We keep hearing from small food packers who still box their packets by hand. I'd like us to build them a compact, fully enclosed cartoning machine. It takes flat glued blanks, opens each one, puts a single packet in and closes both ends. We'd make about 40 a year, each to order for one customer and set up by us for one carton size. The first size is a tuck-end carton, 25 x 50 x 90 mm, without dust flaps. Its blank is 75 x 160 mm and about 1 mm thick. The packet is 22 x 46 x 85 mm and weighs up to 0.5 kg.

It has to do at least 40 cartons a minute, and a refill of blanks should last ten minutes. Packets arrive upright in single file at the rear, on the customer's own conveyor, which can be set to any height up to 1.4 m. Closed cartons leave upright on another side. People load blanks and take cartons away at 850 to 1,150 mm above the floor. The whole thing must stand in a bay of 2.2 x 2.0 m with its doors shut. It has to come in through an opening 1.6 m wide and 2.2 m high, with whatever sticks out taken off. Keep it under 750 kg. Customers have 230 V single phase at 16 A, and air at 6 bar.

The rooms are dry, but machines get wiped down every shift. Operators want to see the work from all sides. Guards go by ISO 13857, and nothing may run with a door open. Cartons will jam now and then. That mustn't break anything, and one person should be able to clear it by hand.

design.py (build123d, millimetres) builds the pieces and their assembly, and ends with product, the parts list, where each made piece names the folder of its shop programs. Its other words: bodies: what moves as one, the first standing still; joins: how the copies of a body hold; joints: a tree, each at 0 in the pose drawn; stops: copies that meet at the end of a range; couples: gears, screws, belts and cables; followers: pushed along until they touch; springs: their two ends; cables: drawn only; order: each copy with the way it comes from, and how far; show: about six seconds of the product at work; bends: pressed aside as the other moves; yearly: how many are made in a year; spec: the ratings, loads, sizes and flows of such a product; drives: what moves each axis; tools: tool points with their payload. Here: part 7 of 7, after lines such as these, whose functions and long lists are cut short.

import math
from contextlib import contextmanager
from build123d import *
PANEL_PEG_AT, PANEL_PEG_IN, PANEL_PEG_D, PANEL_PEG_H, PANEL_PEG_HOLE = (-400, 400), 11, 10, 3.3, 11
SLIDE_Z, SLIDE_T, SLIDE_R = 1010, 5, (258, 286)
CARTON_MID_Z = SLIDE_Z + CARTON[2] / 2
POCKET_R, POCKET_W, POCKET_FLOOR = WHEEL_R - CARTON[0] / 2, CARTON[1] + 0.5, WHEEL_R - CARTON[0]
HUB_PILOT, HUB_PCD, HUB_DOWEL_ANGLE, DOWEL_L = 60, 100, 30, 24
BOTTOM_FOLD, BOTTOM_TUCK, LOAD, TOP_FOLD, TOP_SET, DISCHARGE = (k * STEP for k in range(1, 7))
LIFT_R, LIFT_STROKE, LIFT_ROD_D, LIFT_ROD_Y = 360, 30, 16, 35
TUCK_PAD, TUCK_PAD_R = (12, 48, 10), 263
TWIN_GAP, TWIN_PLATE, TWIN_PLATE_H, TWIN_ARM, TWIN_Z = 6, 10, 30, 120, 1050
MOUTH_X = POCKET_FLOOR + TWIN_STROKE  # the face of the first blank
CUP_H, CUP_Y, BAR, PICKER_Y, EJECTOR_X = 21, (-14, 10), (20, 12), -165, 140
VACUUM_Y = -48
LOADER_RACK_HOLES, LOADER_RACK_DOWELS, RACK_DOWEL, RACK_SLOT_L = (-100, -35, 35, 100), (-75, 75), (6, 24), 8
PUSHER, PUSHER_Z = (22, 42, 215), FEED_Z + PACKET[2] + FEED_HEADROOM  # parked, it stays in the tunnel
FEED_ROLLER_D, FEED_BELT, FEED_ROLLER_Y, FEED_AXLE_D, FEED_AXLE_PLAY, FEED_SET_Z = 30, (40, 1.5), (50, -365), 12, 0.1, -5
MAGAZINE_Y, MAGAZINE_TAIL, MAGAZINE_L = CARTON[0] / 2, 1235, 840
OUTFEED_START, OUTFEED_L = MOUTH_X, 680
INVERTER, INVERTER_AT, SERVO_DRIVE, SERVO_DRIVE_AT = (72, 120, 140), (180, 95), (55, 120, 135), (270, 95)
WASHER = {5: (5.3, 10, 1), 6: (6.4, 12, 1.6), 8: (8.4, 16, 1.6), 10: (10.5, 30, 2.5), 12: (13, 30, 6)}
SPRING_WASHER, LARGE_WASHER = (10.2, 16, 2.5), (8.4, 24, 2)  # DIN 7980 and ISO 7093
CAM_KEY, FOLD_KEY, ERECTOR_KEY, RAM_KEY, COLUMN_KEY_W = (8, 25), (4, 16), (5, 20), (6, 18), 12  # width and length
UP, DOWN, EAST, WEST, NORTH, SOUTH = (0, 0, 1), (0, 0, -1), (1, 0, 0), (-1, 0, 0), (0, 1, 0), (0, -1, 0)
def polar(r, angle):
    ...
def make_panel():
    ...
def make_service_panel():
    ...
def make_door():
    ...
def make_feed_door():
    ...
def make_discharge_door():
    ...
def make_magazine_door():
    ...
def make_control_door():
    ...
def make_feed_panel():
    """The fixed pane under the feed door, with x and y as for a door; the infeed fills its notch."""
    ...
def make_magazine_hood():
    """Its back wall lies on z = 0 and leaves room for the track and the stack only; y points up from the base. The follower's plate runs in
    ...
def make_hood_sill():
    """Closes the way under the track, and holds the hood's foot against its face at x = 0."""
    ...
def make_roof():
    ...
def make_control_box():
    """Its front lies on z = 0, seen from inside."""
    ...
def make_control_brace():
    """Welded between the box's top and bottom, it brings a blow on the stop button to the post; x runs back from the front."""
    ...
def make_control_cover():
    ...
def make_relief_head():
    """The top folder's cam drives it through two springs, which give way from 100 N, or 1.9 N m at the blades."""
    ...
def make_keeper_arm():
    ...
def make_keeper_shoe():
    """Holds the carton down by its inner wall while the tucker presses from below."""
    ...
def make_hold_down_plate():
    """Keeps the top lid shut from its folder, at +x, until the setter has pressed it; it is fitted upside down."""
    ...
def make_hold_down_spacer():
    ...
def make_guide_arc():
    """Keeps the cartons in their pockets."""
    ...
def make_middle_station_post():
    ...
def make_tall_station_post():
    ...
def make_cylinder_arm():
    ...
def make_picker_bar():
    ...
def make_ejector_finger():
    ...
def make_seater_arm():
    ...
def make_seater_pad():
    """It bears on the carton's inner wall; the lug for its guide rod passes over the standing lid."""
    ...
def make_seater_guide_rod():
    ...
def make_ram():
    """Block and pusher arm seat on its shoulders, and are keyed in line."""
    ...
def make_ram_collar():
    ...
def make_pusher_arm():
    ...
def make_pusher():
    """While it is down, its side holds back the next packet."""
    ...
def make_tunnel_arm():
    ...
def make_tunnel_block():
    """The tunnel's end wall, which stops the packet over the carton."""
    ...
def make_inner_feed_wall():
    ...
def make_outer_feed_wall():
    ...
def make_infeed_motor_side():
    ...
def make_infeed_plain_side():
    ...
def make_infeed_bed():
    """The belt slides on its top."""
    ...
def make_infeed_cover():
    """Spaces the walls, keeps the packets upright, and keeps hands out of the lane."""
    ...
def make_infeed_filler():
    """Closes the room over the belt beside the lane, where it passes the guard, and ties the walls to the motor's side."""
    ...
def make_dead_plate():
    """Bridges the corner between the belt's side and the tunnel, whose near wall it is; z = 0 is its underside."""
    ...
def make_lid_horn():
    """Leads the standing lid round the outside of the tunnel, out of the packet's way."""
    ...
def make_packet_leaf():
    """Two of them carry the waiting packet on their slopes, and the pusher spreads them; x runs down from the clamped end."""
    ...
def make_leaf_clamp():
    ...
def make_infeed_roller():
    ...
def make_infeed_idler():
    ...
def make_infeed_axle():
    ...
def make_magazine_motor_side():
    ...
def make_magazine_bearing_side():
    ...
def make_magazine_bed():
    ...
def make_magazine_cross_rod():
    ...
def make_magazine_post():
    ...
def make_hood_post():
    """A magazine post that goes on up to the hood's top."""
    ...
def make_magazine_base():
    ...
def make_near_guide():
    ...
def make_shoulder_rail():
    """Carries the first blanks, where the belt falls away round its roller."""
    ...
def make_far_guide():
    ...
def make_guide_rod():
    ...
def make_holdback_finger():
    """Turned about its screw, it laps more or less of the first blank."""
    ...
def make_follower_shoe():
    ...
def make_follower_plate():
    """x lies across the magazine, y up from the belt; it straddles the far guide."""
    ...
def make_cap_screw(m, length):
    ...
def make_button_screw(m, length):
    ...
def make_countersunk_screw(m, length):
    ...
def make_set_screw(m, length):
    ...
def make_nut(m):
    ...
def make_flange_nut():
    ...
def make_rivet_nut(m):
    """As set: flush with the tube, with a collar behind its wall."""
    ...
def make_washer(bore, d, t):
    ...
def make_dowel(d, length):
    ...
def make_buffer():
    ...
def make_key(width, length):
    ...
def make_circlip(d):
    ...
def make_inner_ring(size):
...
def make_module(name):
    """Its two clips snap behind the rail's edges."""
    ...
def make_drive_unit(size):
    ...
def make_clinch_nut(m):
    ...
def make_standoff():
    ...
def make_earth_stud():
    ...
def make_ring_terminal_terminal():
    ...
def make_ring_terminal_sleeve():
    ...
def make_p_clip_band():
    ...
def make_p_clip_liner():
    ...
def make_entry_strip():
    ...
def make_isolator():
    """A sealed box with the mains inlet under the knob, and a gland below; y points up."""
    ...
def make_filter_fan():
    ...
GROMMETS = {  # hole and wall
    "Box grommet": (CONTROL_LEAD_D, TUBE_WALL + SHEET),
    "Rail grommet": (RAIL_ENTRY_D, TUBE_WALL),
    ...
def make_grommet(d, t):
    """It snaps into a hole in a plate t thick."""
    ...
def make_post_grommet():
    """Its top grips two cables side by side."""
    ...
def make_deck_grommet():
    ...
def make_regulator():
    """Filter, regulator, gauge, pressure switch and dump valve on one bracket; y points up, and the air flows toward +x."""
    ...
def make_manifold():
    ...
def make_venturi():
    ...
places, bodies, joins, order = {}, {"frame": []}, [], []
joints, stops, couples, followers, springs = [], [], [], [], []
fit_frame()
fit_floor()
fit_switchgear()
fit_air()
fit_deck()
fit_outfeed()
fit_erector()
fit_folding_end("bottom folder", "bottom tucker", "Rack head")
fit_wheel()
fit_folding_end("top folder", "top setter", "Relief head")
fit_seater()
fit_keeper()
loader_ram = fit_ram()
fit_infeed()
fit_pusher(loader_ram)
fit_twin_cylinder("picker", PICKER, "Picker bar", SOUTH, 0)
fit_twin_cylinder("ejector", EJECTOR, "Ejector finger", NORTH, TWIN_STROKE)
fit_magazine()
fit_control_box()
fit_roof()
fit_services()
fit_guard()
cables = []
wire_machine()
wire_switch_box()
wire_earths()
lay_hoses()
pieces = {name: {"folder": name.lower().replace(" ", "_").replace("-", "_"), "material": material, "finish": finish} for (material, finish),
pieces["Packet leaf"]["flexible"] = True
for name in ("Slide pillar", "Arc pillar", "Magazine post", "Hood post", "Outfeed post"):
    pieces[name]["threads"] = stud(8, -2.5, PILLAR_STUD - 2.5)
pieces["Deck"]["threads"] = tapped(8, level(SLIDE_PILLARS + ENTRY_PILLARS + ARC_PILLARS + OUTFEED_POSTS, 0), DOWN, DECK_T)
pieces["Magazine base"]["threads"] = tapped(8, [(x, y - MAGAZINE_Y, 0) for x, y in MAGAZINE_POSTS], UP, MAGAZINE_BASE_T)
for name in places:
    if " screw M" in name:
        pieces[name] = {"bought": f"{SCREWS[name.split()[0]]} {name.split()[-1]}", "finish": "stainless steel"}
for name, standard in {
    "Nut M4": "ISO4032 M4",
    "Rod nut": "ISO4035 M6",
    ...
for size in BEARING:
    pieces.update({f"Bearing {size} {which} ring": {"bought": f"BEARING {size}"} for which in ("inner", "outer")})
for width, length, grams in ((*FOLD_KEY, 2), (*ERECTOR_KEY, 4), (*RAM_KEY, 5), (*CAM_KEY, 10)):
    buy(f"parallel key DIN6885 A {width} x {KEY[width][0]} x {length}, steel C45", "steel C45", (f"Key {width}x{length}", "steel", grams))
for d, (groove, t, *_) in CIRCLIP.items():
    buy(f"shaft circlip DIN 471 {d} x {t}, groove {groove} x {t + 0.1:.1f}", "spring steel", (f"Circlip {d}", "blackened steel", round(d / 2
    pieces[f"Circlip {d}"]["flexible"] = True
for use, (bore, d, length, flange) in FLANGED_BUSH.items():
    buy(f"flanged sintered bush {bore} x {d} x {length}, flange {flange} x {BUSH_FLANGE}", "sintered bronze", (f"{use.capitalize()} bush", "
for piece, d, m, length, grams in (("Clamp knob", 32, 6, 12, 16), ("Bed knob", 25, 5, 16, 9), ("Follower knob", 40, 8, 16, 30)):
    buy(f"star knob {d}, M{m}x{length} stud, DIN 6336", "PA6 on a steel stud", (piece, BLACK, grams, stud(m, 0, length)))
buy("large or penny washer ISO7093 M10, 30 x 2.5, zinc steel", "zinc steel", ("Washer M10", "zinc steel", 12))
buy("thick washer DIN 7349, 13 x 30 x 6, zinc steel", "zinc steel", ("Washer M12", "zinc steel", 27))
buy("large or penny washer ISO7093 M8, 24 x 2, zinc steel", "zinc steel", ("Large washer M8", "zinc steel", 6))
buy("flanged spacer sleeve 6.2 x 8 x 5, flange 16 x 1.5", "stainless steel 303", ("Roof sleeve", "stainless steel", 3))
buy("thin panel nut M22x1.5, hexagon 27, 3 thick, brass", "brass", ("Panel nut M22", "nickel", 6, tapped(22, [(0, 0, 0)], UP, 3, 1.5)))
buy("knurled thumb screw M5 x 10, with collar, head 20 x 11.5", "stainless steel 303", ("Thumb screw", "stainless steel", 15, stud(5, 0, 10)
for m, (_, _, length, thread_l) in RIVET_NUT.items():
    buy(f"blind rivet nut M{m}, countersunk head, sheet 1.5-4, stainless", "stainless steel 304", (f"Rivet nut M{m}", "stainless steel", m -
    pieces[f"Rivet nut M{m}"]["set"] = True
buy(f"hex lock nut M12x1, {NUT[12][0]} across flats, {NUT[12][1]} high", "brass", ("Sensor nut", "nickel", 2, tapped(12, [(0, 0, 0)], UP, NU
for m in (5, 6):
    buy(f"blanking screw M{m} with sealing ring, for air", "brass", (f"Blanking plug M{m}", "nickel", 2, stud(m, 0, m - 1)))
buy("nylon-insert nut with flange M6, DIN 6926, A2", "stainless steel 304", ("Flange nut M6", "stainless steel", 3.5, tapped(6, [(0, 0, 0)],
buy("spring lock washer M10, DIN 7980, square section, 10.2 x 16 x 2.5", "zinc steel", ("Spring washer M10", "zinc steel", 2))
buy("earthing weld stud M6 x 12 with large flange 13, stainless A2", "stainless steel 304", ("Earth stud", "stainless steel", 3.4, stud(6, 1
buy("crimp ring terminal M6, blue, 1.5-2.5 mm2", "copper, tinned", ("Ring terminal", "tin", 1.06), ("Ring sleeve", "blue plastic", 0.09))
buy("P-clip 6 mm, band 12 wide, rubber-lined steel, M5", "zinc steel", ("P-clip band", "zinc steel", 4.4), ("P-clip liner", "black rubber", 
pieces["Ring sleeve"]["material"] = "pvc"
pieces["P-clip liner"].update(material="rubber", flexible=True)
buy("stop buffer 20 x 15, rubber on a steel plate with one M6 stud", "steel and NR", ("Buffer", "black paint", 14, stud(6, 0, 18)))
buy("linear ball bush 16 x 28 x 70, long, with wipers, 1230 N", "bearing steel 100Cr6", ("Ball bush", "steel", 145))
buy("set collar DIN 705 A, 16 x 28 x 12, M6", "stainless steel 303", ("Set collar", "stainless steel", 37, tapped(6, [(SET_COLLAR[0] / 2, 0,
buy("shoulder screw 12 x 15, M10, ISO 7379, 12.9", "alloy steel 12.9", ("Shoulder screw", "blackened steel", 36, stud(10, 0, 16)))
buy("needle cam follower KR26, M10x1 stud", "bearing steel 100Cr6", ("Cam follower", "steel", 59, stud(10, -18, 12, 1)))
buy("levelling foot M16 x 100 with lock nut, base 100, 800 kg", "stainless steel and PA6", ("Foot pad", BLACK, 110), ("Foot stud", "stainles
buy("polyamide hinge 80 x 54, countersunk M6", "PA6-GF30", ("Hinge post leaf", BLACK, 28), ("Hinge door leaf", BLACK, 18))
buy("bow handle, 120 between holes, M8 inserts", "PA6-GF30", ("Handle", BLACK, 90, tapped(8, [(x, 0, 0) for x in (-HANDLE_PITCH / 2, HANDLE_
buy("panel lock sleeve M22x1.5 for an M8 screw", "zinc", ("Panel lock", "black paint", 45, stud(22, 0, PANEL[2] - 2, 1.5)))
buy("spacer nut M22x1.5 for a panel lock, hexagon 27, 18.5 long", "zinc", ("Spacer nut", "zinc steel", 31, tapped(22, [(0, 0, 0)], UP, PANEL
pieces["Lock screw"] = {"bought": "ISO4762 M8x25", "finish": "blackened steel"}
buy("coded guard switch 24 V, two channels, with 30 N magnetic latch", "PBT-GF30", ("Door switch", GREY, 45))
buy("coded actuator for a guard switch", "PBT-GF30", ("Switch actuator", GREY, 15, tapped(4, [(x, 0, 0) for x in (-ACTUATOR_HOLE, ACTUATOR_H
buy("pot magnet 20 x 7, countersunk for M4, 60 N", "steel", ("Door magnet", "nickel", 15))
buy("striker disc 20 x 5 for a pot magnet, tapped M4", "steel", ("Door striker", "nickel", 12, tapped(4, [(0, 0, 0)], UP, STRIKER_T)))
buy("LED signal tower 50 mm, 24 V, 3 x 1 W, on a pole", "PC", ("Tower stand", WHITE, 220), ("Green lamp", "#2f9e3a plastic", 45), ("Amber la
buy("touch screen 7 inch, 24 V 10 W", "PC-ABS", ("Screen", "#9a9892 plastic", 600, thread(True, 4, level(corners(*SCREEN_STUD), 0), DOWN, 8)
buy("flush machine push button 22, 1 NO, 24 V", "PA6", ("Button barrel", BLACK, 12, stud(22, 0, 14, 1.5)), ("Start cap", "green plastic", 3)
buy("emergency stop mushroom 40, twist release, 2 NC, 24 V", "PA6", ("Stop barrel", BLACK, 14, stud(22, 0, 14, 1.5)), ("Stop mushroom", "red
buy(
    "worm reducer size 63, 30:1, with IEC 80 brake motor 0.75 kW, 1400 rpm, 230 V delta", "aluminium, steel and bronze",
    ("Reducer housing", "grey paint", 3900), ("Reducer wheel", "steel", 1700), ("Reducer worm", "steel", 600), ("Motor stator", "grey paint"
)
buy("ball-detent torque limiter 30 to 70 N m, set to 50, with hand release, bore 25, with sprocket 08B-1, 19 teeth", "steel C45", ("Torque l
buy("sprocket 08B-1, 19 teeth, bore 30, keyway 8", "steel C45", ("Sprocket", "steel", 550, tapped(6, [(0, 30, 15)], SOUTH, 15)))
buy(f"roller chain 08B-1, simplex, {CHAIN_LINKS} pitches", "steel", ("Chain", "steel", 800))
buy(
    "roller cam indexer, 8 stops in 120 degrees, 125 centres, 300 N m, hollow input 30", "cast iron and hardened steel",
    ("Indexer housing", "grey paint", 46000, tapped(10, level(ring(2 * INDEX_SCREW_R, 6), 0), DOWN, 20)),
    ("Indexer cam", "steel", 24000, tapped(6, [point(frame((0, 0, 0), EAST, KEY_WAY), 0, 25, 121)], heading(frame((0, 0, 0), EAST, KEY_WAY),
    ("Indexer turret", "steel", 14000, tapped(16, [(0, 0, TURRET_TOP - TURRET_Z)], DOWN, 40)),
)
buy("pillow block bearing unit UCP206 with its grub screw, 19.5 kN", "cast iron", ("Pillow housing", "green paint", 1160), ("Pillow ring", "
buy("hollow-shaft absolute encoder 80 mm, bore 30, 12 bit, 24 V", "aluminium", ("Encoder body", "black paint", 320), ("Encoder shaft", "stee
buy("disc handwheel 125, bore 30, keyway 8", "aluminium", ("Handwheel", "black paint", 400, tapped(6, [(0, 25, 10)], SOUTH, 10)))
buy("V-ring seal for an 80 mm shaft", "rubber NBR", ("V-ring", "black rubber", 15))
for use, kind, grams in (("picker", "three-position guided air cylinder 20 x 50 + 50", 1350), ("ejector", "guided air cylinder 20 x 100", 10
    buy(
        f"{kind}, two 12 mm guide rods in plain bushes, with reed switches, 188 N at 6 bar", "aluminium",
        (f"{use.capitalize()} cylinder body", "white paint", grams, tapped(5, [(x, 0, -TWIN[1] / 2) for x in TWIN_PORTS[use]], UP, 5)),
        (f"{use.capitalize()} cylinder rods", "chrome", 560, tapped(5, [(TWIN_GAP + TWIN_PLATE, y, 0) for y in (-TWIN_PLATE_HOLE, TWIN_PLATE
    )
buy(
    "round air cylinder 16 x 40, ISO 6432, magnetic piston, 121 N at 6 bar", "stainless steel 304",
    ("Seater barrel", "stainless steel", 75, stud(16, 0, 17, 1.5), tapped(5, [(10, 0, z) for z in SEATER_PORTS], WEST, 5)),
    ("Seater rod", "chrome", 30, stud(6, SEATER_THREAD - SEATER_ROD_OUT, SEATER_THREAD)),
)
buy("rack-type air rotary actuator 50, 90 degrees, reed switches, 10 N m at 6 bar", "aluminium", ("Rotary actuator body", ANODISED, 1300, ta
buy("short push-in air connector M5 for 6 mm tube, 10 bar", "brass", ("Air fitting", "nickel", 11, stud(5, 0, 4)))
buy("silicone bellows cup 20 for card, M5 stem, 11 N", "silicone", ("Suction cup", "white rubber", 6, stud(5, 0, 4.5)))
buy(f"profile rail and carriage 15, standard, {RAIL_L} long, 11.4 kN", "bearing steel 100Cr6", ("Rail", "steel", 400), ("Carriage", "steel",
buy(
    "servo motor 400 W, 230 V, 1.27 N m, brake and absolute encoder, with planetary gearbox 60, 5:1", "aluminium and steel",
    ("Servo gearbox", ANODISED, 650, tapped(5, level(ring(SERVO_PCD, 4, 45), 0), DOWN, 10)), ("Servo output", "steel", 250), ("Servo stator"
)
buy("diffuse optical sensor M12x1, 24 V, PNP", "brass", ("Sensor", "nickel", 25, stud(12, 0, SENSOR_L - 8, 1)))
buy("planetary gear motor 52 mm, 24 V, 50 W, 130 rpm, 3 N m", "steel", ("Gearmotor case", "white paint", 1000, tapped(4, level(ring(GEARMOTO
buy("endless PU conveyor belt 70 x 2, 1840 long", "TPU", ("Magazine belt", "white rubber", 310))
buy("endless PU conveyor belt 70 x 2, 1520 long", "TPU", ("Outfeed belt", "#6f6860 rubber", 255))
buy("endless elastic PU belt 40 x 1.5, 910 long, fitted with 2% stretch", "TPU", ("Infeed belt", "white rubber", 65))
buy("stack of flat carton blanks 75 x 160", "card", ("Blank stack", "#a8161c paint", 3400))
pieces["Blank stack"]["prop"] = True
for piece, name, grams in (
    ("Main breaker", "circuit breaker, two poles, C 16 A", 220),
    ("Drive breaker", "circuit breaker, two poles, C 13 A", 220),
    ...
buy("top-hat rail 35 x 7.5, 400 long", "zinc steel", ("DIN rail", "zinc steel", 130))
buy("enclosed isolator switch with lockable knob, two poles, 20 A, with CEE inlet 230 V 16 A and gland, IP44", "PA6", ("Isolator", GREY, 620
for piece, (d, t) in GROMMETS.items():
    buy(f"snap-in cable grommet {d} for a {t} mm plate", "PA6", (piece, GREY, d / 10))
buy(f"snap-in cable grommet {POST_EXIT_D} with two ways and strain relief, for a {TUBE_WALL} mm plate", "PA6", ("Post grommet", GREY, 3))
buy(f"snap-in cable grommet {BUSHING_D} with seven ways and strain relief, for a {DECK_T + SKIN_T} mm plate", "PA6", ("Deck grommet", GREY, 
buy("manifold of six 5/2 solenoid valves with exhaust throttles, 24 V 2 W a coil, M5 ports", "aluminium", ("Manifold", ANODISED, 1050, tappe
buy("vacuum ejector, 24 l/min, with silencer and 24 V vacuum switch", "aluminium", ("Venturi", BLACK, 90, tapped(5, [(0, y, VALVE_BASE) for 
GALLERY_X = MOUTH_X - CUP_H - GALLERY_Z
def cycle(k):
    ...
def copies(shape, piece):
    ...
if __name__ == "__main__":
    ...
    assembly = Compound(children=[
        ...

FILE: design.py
        *copies(make_guide_arc(), "Guide arc"),  # Guide arc
        *copies(make_middle_station_post(), "Middle station post"),  # Middle station post
        *copies(make_relief_head(), "Relief head"),  # Relief head
        *copies(make_hold_down_plate(), "Hold-down plate"),  # Hold-down plate
        *copies(make_hold_down_spacer(), "Hold-down spacer"),  # Hold-down spacer
        *copies(make_tall_station_post(), "Tall station post"),  # Tall station post
        *copies(make_seater_arm(), "Seater arm"),  # Seater arm
        *copies(make_seater_pad(), "Seater pad"),  # Seater pad
        *copies(make_seater_guide_rod(), "Seater guide rod"),  # Seater guide rod
        *copies(make_keeper_arm(), "Keeper arm"),  # Keeper arm
        *copies(make_keeper_shoe(), "Keeper shoe"),  # Keeper shoe
        *copies(make_ram(), "Ram"),  # Ram
        *copies(make_ram_collar(), "Ram collar"),  # Ram collar
        *copies(make_tunnel_arm(), "Tunnel arm"),  # Tunnel arm
        *copies(make_feed_panel(), "Feed panel"),  # Feed panel
        *copies(make_infeed_motor_side(), "Infeed motor side"),  # Infeed motor side
        *copies(make_infeed_roller(), "Infeed roller"),  # Infeed roller
        *copies(make_infeed_bed(), "Infeed bed"),  # Infeed bed
        *copies(make_infeed_axle(), "Infeed axle"),  # Infeed axle
        *copies(make_infeed_idler(), "Infeed idler"),  # Infeed idler
        *copies(make_infeed_plain_side(), "Infeed plain side"),  # Infeed plain side
        *copies(make_infeed_filler(), "Infeed filler"),  # Infeed filler
        *copies(make_outer_feed_wall(), "Outer feed wall"),  # Outer feed wall
        *copies(make_dead_plate(), "Dead plate"),  # Dead plate
        *copies(make_tunnel_block(), "Tunnel block"),  # Tunnel block
        *copies(make_infeed_cover(), "Infeed cover"),  # Infeed cover
        *copies(make_inner_feed_wall(), "Inner feed wall"),  # Inner feed wall
        *copies(make_packet_leaf(), "Packet leaf"),  # Packet leaf
        *copies(make_leaf_clamp(), "Leaf clamp"),  # Leaf clamp
        *copies(make_lid_horn(), "Lid horn"),  # Lid horn
        *copies(make_pusher_arm(), "Pusher arm"),  # Pusher arm
        *copies(make_pusher(), "Pusher"),  # Pusher
        *copies(make_cylinder_arm(), "Cylinder arm"),  # Cylinder arm
        *copies(make_picker_bar(), "Picker bar"),  # Picker bar
        *copies(make_ejector_finger(), "Ejector finger"),  # Ejector finger
        *copies(make_magazine_base(), "Magazine base"),  # Magazine base
        *copies(make_magazine_post(), "Magazine post"),  # Magazine post
        *copies(make_hood_post(), "Hood post"),  # Hood post
        *copies(make_hood_sill(), "Hood sill"),  # Hood sill
        *copies(make_magazine_motor_side(), "Magazine motor side"),  # Magazine motor side
        *copies(make_magazine_bed(), "Magazine bed"),  # Magazine bed
        *copies(make_magazine_bearing_side(), "Magazine bearing side"),  # Magazine bearing side
        *copies(make_magazine_cross_rod(), "Magazine cross rod"),  # Magazine cross rod
        *copies(make_near_guide(), "Near guide"),  # Near guide
        *copies(make_guide_rod(), "Guide rod"),  # Guide rod
        *copies(make_holdback_finger(), "Holdback finger"),  # Holdback finger
        *copies(make_shoulder_rail(), "Shoulder rail"),  # Shoulder rail
        *copies(make_far_guide(), "Far guide"),  # Far guide
        *copies(make_follower_shoe(), "Follower shoe"),  # Follower shoe
        *copies(make_follower_plate(), "Follower plate"),  # Follower plate
        *copies(make_magazine_hood(), "Magazine hood"),  # Magazine hood
        *copies(make_control_box(), "Control box"),  # Control box
        *copies(make_control_brace(), "Control brace"),  # Control brace
        *copies(make_control_cover(), "Control cover"),  # Control cover
        *copies(make_roof(), "Roof"),  # Roof
        *copies(make_discharge_door(), "Discharge door"),  # Discharge door
        *copies(make_panel(), "Panel"),  # Panel
        *copies(make_control_door(), "Control door"),  # Control door
        *copies(make_magazine_door(), "Magazine door"),  # Magazine door
        *copies(make_door(), "Door"),  # Door
        *copies(make_feed_door(), "Feed door"),  # Feed door
        *copies(make_service_panel(), "Service panel"),  # Service panel
        *copies(make_dowel(PANEL_PEG_D, PANEL_PEG_D), "Panel peg"),  # Panel peg
        *copies(make_foot_pad(), "Foot pad"),  # Foot pad
        *copies(make_foot_stud(), "Foot stud"),  # Foot stud
        *copies(make_rivet_nut(6), "Rivet nut M6"),  # Rivet nut M6
        *copies(make_rivet_nut(4), "Rivet nut M4"),  # Rivet nut M4
        *copies(make_post_grommet(), "Post grommet"),  # Post grommet
        *copies(make_grommet(*GROMMETS["Switch grommet"]), "Switch grommet"),  # Switch grommet
        *copies(make_earth_stud(), "Earth stud"),  # Earth stud
        *copies(make_ring_terminal_terminal(), "Ring terminal"),  # Ring terminal
        *copies(make_ring_terminal_sleeve(), "Ring sleeve"),  # Ring sleeve
        *copies(make_flange_nut(), "Flange nut M6"),  # Flange nut M6
        *copies(make_grommet(*GROMMETS["Rail grommet"]), "Rail grommet"),  # Rail grommet
        *copies(make_washer(*WASHER[10]), "Washer M10"),  # Washer M10
        *copies(make_reducer_housing(), "Reducer housing"),  # Reducer housing
        *copies(make_reducer_wheel(), "Reducer wheel"),  # Reducer wheel
        *copies(make_reducer_worm(), "Reducer worm"),  # Reducer worm
        *copies(make_motor_stator(), "Motor stator"),  # Motor stator
        *copies(make_motor_rotor(), "Motor rotor"),  # Motor rotor
        *copies(make_motor_brake(), "Motor brake"),  # Motor brake
        *copies(make_torque_limiter(), "Torque limiter"),  # Torque limiter
        *copies(make_washer(*SPRING_WASHER), "Spring washer M10"),  # Spring washer M10
        *copies(make_clinch_nut(4), "Clinch nut M4"),  # Clinch nut M4
        *copies(make_standoff(), "Standoff"),  # Standoff
        *copies(make_washer(*WASHER[6]), "Washer M6"),  # Washer M6
        *copies(make_din_rail(), "DIN rail"),  # DIN rail
        *copies(make_module("Main breaker"), "Main breaker"),  # Main breaker
        *copies(make_module("Drive breaker"), "Drive breaker"),  # Drive breaker
        *copies(make_module("First contactor"), "First contactor"),  # First contactor
        *copies(make_module("Second contactor"), "Second contactor"),  # Second contactor
        *copies(make_module("Safety relay"), "Safety relay"),  # Safety relay
        *copies(make_module("Power supply"), "Power supply"),  # Power supply
        *copies(make_module("Circuit protector"), "Circuit protector"),  # Circuit protector
        *copies(make_module("Controller"), "Controller"),  # Controller
        *copies(make_module("Infeed speed control"), "Infeed speed control"),  # Infeed speed control
        *copies(make_module("Magazine speed control"), "Magazine speed control"),  # Magazine speed control
        *copies(make_module("Outfeed speed control"), "Outfeed speed control"),  # Outfeed speed control
        *copies(make_module("Terminal row"), "Terminal row"),  # Terminal row
        *copies(make_drive_unit(INVERTER), "Inverter"),  # Inverter
        *copies(make_drive_unit(SERVO_DRIVE), "Servo drive"),  # Servo drive
        *copies(make_entry_strip(), "Entry strip"),  # Entry strip
        *copies(make_filter_fan(), "Filter fan"),  # Filter fan
        *copies(make_nut(4), "Nut M4"),  # Nut M4
        *copies(make_manifold(), "Manifold"),  # Manifold
        *copies(make_venturi(), "Venturi"),  # Venturi
        *copies(make_fitting(), "Air fitting"),  # Air fitting
        *copies(make_blanking_plug(5), "Blanking plug M5"),  # Blanking plug M5
        *copies(make_rail(), "Rail"),  # Rail
        *copies(make_carriage(), "Carriage"),  # Carriage
        *copies(make_buffer(), "Buffer"),  # Buffer
        *copies(make_sensor(), "Sensor"),  # Sensor
        *copies(make_nut(12), "Sensor nut"),  # Sensor nut
        *copies(make_servo_gearbox(), "Servo gearbox"),  # Servo gearbox
        *copies(make_servo_output(), "Servo output"),  # Servo output
        *copies(make_servo_stator(), "Servo stator"),  # Servo stator
        *copies(make_servo_rotor(), "Servo rotor"),  # Servo rotor
        *copies(make_dowel(*RACK_DOWEL), "Rack dowel"),  # Rack dowel
        *copies(make_deck_grommet(), "Deck grommet"),  # Deck grommet
        *copies(make_ball_bush(), "Ball bush"),  # Ball bush
        *copies(make_flanged_bush("lever"), "Lever bush"),  # Lever bush
        *copies(make_cam_follower(), "Cam follower"),  # Cam follower
        *copies(make_nut(10), "Follower nut"),  # Follower nut
        *copies(make_shoulder_screw(), "Shoulder screw"),  # Shoulder screw
        *copies(make_key(8, 25), "Key 8x25"),  # Key 8x25
        *copies(make_indexer_housing(), "Indexer housing"),  # Indexer housing
        *copies(make_indexer_cam(), "Indexer cam"),  # Indexer cam
        *copies(make_indexer_turret(), "Indexer turret"),  # Indexer turret
        *copies(make_sprocket(), "Sprocket"),  # Sprocket
        *copies(make_pillow_housing(), "Pillow housing"),  # Pillow housing
        *copies(make_pillow_ring(), "Pillow ring"),  # Pillow ring
        *copies(make_handwheel(), "Handwheel"),  # Handwheel
        *copies(make_encoder_body(), "Encoder body"),  # Encoder body
        *copies(make_encoder_shaft(), "Encoder shaft"),  # Encoder shaft
        *copies(make_washer(*WASHER[12]), "Washer M12"),  # Washer M12
        *copies(make_chain(), "Chain"),  # Chain
        *copies(make_gearmotor_case(), "Gearmotor case"),  # Gearmotor case
        *copies(make_gearmotor_shaft(), "Gearmotor shaft"),  # Gearmotor shaft
        *copies(make_clinch_nut(5), "Clinch nut M5"),  # Clinch nut M5
        *copies(make_inner_ring(6001), "Bearing 6001 inner ring"),  # Bearing 6001 inner ring
        *copies(make_outer_ring(6001), "Bearing 6001 outer ring"),  # Bearing 6001 outer ring
        *copies(make_belt(OUTFEED_L), "Outfeed belt"),  # Outfeed belt
        *copies(make_star_knob(25, 5, 16), "Bed knob"),  # Bed knob
        *copies(make_star_knob(32, 6, 12), "Clamp knob"),  # Clamp knob
        *copies(make_thumb_screw(), "Thumb screw"),  # Thumb screw
        *copies(make_inner_ring(6004), "Bearing 6004 inner ring"),  # Bearing 6004 inner ring
        *copies(make_outer_ring(6004), "Bearing 6004 outer ring"),  # Bearing 6004 outer ring
        *copies(make_circlip(20), "Circlip 20"),  # Circlip 20
        *copies(make_key(5, 20), "Key 5x20"),  # Key 5x20
        *copies(make_rotary_body(), "Rotary actuator body"),  # Rotary actuator body
        *copies(make_rotary_output(), "Rotary actuator output"),  # Rotary actuator output
        *copies(make_key(4, 16), "Key 4x16"),  # Key 4x16
        *copies(make_flanged_bush("folder"), "Folder bush"),  # Folder bush
        *copies(make_circlip(12), "Circlip 12"),  # Circlip 12
        *copies(make_washer(*WASHER[5]), "Washer M5"),  # Washer M5
        *copies(make_v_ring(), "V-ring"),  # V-ring
        *copies(make_dowel(8, DOWEL_L), "Dowel"),  # Dowel
        *copies(make_washer(*LARGE_WASHER), "Large washer M8"),  # Large washer M8
        *copies(make_washer(*WASHER[8]), "Washer M8"),  # Washer M8
        *copies(make_set_collar(), "Set collar"),  # Set collar
        *copies(make_flanged_bush("seater"), "Seater bush"),  # Seater bush
        *copies(make_seater_barrel(), "Seater barrel"),  # Seater barrel
        *copies(make_seater_rod(), "Seater rod"),  # Seater rod
        *copies(make_nut(6), "Rod nut"),  # Rod nut
        *copies(make_key(*RAM_KEY), "Key 6x18"),  # Key 6x18
        *copies(make_grommet(*GROMMETS["Panel grommet"]), "Panel grommet"),  # Panel grommet
        *copies(make_belt(FEED_ROLLER_Y[0] - FEED_ROLLER_Y[1], FEED_ROLLER_D, *FEED_BELT), "Infeed belt"),  # Infeed belt
        *copies(make_twin_body("picker"), "Picker cylinder body"),  # Picker cylinder body
        *copies(make_twin_rods(), "Picker cylinder rods"),  # Picker cylinder rods
        *copies(make_suction_cup(), "Suction cup"),  # Suction cup
        *copies(make_blanking_plug(6), "Blanking plug M6"),  # Blanking plug M6
        *copies(make_twin_body("ejector"), "Ejector cylinder body"),  # Ejector cylinder body
        *copies(make_twin_rods(), "Ejector cylinder rods"),  # Ejector cylinder rods
        *copies(make_p_clip_band(), "P-clip band"),  # P-clip band
        *copies(make_p_clip_liner(), "P-clip liner"),  # P-clip liner
        *copies(make_belt(MAGAZINE_L), "Magazine belt"),  # Magazine belt
        *copies(make_blank_stack(), "Blank stack"),  # Blank stack
        *copies(make_star_knob(40, 8, 16), "Follower knob"),  # Follower knob
        *copies(make_clinch_nut(3), "Clinch nut M3"),  # Clinch nut M3
        *copies(make_grommet(*GROMMETS["Box grommet"]), "Box grommet"),  # Box grommet
        *copies(make_screen(), "Screen"),  # Screen
        *copies(make_screen_glass(), "Screen glass"),  # Screen glass
        *copies(make_button_barrel(), "Button barrel"),  # Button barrel
        *copies(make_button_cap(), "Start cap"),  # Start cap
        *copies(make_nut(22), "Panel nut M22"),  # Panel nut M22
        *copies(make_contact_block(), "Button contacts"),  # Button contacts
        *copies(make_button_barrel(), "Stop barrel"),  # Stop barrel
        *copies(make_stop_mushroom(), "Stop mushroom"),  # Stop mushroom
        *copies(make_contact_block(), "Stop contacts"),  # Stop contacts
        *copies(make_button_cap(), "Reset cap"),  # Reset cap
        *copies(make_roof_sleeve(), "Roof sleeve"),  # Roof sleeve
        *copies(make_grommet(*GROMMETS["Roof grommet"]), "Roof grommet"),  # Roof grommet
        *copies(make_tower_lamp(), "Green lamp"),  # Green lamp
        *copies(make_tower_lamp(), "Amber lamp"),  # Amber lamp
        *copies(make_tower_lamp(), "Red lamp"),  # Red lamp
        *copies(make_tower_stand(), "Tower stand"),  # Tower stand
        *copies(make_tower_cap(), "Tower cap"),  # Tower cap
        *copies(make_isolator(), "Isolator"),  # Isolator
        *copies(make_regulator(), "Regulator"),  # Regulator
        *copies(make_door_switch(), "Door switch"),  # Door switch
        *copies(make_door_magnet(), "Door magnet"),  # Door magnet
        *copies(make_handle(), "Handle"),  # Handle
        *copies(make_switch_actuator(), "Switch actuator"),  # Switch actuator
        *copies(make_door_striker(), "Door striker"),  # Door striker
        *copies(make_hinge_post_leaf(), "Hinge post leaf"),  # Hinge post leaf
        *copies(make_hinge_door_leaf(), "Hinge door leaf"),  # Hinge door leaf
        *copies(make_panel_lock(), "Panel lock"),  # Panel lock
        *copies(make_spacer_nut(), "Spacer nut"),  # Spacer nut
        *copies(make_cap_screw(8, 25), "Lock screw"),  # Lock screw
        *copies(make_button_screw(3, 6), "Button screw M3x6"),  # Button screw M3x6
        *copies(make_button_screw(4, 6), "Button screw M4x6"),  # Button screw M4x6
        *copies(make_button_screw(4, 8), "Button screw M4x8"),  # Button screw M4x8
        *copies(make_button_screw(4, 10), "Button screw M4x10"),  # Button screw M4x10
        *copies(make_button_screw(4, 12), "Button screw M4x12"),  # Button screw M4x12
        *copies(make_button_screw(4, 16), "Button screw M4x16"),  # Button screw M4x16
        *copies(make_button_screw(4, 20), "Button screw M4x20"),  # Button screw M4x20
        *copies(make_button_screw(4, 25), "Button screw M4x25"),  # Button screw M4x25
        *copies(make_button_screw(5, 16), "Button screw M5x16"),  # Button screw M5x16
        *copies(make_button_screw(5, 20), "Button screw M5x20"),  # Button screw M5x20
        *copies(make_button_screw(6, 12), "Button screw M6x12"),  # Button screw M6x12
        *copies(make_button_screw(6, 16), "Button screw M6x16"),  # Button screw M6x16
        *copies(make_button_screw(6, 20), "Button screw M6x20"),  # Button screw M6x20
        *copies(make_button_screw(6, 25), "Button screw M6x25"),  # Button screw M6x25
        *copies(make_button_screw(8, 12), "Button screw M8x12"),  # Button screw M8x12
        *copies(make_button_screw(8, 20), "Button screw M8x20"),  # Button screw M8x20
        *copies(make_cap_screw(4, 20), "Cap screw M4x20"),  # Cap screw M4x20
        *copies(make_cap_screw(4, 25), "Cap screw M4x25"),  # Cap screw M4x25
        *copies(make_cap_screw(4, 35), "Cap screw M4x35"),  # Cap screw M4x35
        *copies(make_cap_screw(4, 40), "Cap screw M4x40"),  # Cap screw M4x40
        *copies(make_cap_screw(5, 12), "Cap screw M5x12"),  # Cap screw M5x12
        *copies(make_cap_screw(5, 20), "Cap screw M5x20"),  # Cap screw M5x20
        *copies(make_cap_screw(5, 25), "Cap screw M5x25"),  # Cap screw M5x25
        *copies(make_cap_screw(5, 30), "Cap screw M5x30"),  # Cap screw M5x30
        *copies(make_cap_screw(5, 40), "Cap screw M5x40"),  # Cap screw M5x40
        *copies(make_cap_screw(5, 45), "Cap screw M5x45"),  # Cap screw M5x45
        *copies(make_cap_screw(5, 50), "Cap screw M5x50"),  # Cap screw M5x50
        *copies(make_cap_screw(5, 65), "Cap screw M5x65"),  # Cap screw M5x65
        *copies(make_cap_screw(6, 25), "Cap screw M6x25"),  # Cap screw M6x25
        *copies(make_cap_screw(6, 35), "Cap screw M6x35"),  # Cap screw M6x35
        *copies(make_cap_screw(6, 50), "Cap screw M6x50"),  # Cap screw M6x50
        *copies(make_cap_screw(6, 55), "Cap screw M6x55"),  # Cap screw M6x55
        *copies(make_cap_screw(6, 70), "Cap screw M6x70"),  # Cap screw M6x70
        *copies(make_cap_screw(6, 80), "Cap screw M6x80"),  # Cap screw M6x80
        *copies(make_cap_screw(8, 20), "Cap screw M8x20"),  # Cap screw M8x20
        *copies(make_cap_screw(8, 25), "Cap screw M8x25"),  # Cap screw M8x25
        *copies(make_cap_screw(8, 30), "Cap screw M8x30"),  # Cap screw M8x30
        *copies(make_cap_screw(10, 25), "Cap screw M10x25"),  # Cap screw M10x25
        *copies(make_cap_screw(12, 45), "Cap screw M12x45"),  # Cap screw M12x45
        *copies(make_cap_screw(16, 40), "Cap screw M16x40"),  # Cap screw M16x40
        *copies(make_countersunk_screw(4, 10), "Countersunk screw M4x10"),  # Countersunk screw M4x10
        *copies(make_countersunk_screw(4, 16), "Countersunk screw M4x16"),  # Countersunk screw M4x16
        *copies(make_countersunk_screw(5, 16), "Countersunk screw M5x16"),  # Countersunk screw M5x16
        *copies(make_countersunk_screw(6, 20), "Countersunk screw M6x20"),  # Countersunk screw M6x20
        *copies(make_countersunk_screw(6, 25), "Countersunk screw M6x25"),  # Countersunk screw M6x25
        *copies(make_set_screw(4, 6), "Set screw M4x6"),  # Set screw M4x6
        *copies(make_set_screw(5, 8), "Set screw M5x8"),  # Set screw M5x8
        *copies(make_set_screw(6, 5), "Set screw M6x5"),  # Set screw M6x5

        *copies(make_set_screw(6, 8), "Set screw M6x8"),  # Set screw M6x8
        *copies(make_set_screw(6, 10), "Set screw M6x10"),  # Set screw M6x10
        *copies(make_set_screw(6, 12), "Set screw M6x12"),  # Set screw M6x12
        *copies(make_set_screw(6, 16), "Set screw M6x16"),  # Set screw M6x16
        *copies(make_set_screw(8, 12), "Set screw M8x12"),  # Set screw M8x12
    ])

product = {
    "name": "Compact rotary cartoner",
    "yearly": 40,
    "pieces": pieces,
    "bodies": bodies,
    "joins": joins,
    "joints": joints,
    "stops": stops,
    "couples": couples,
    "followers": followers,
    "springs": springs,
    "bends": [["Packet leaf-1", "Pusher-1"], ["Packet leaf-2", "Pusher-1"]],
    "drives": [
        {"joint": "camshaft", "by": ["Motor stator-1", "Motor rotor-1"], "rated": 105, "peak": 160, "speed": 360, "brake": True},  # a cycle takes 30 N m at most, and the limiter lets go at 50
        {"joint": "loader", "by": ["Servo stator-1", "Servo rotor-1"], "rated": 300, "peak": 900, "speed": 800, "brake": True},
        {"joint": "picker", "by": ["Picker cylinder body-1", "Picker cylinder rods-1"], "rated": 140, "peak": 188, "speed": 500},
        {"joint": "ejector", "by": ["Ejector cylinder body-1", "Ejector cylinder rods-1"], "rated": 140, "peak": 188, "speed": 500},
        {"joint": "erector", "by": ["Rotary actuator body-1", "Rotary actuator output-1"], "rated": 10, "peak": 10, "speed": 450},
        {"joint": "seater", "by": ["Seater barrel-1", "Seater rod-1"], "rated": 100, "peak": 120, "speed": 200},
        {"joint": "outfeed belt", "by": ["Gearmotor case-1", "Gearmotor shaft-1"], "rated": 3, "peak": 6, "speed": 780},
        {"joint": "infeed belt", "by": ["Gearmotor case-2", "Gearmotor shaft-2"], "rated": 3, "peak": 6, "speed": 780},
        {"joint": "magazine belt", "by": ["Gearmotor case-3", "Gearmotor shaft-3"], "rated": 3, "peak": 6, "speed": 780},
    ],
    "tools": [
        {"on": "Star wheel-1", "at": (*polar(POCKET_R, LOAD), CARTON_MID_Z), "payload_kg": 0.5},
        {"on": "Pusher-1", "at": (*polar(POCKET_R, LOAD), PUSHER_Z), "payload_kg": 0.5},
        {"on": "Ejector finger-1", "at": (0, -POCKET_FLOOR, TWIN_Z), "payload_kg": 0.5},
        {"on": "Picker bar-1", "at": (MOUTH_X, 0, TWIN_Z), "payload_kg": 0.05},
    ],
    # 230 V, 16 A: inlet and isolator on the rear post, 9 mm cable, main breaker. From there the 24 V supply (2.3 A), and through the 13 A
    #   drive breaker and both contactors the inverter (8.2 A in; 4.2 A to the main motor, 9 mm cable), that motor's brake (same cable) and
    #   the servo drive (3.5 A in; 8.4 A peak to the servo and its brake, 8 mm cable). Both motor cables carry an earth core.
    # 24 V, 20 A (17.7 A with all belts stalled), through the circuit protector: 2 A for PLC and screen; 2 A for the safety relay, guard
    #   switches, contactors and dump valve; 1 A for sensors, reed switches and encoder; 2 A for driver board and fan; 6 A for each belt.
    #   The board switches six valve coils (8 mm cable) and three tower lamps (6 mm); the contactors' spare poles feed the three speed
    #   controls, and these the belt motors (2.8 A, limited to 5 A, 6 mm).
    # Inputs: camshaft encoder (6 mm), three optical sensors, the cylinders' reed switches, the vacuum switch and the pressure switch
    #   (4 mm) go to the PLC; the servo's encoder (6 mm) to its drive; the stop button (6 mm) and eight guard switches (4 mm) to the safety relay.
    # Stop: the safety relay's own contacts, in two channels, drop both contactors, both drives' safe-torque-off inputs and both coils of the
    #   dump valve (6 mm), with no PLC or board between; the brakes close, and every cylinder vents, since no valve has a closed centre.
    # Earth: inlet to terminal row; from there to switch box, cover and frame; from the frame to the deck and the four panels.
    # Heat: the fan blows 60 m3/h of outside air through the box, whose 180 W warm it by 9 K; it leaves the cabinet round the floor plate.
    # Air, 6 bar, 150 l/min: regulator on the rear post, manifold; a valve each for ejector, picker, the picker's rear piston, erector and
    #   seater; the sixth blows the vacuum ejector for the cups. The exhaust throttles set each cylinder's speed.
    "cables": cables,
    "order": order,
    "show": cycle(0) + cycle(1),
    "spec": {
        "grams": 650000,
        "volts": 230,
        "watts": 1800,
        "loads": [
            {"on": "Pusher-1", "newtons": 300, "way": UP, "at": (*polar(POCKET_R, LOAD), PUSHER_Z)},
            {"on": "Tuck head-1", "newtons": 100, "way": DOWN, "at": (0, TUCK_PAD_R + TUCK_PAD[0] / 2, SLIDE_Z - LIFT_STROKE)},
        ],
        "flows": [{"of": "air", "bar": 0.8, "in": (GALLERY_X, CUP_Y[1], TWIN_Z), "out": (GALLERY_X, VACUUM_Y + 2, TWIN_Z), "bore": 2.5}],  # vacuum, in the picker bar
    },
}
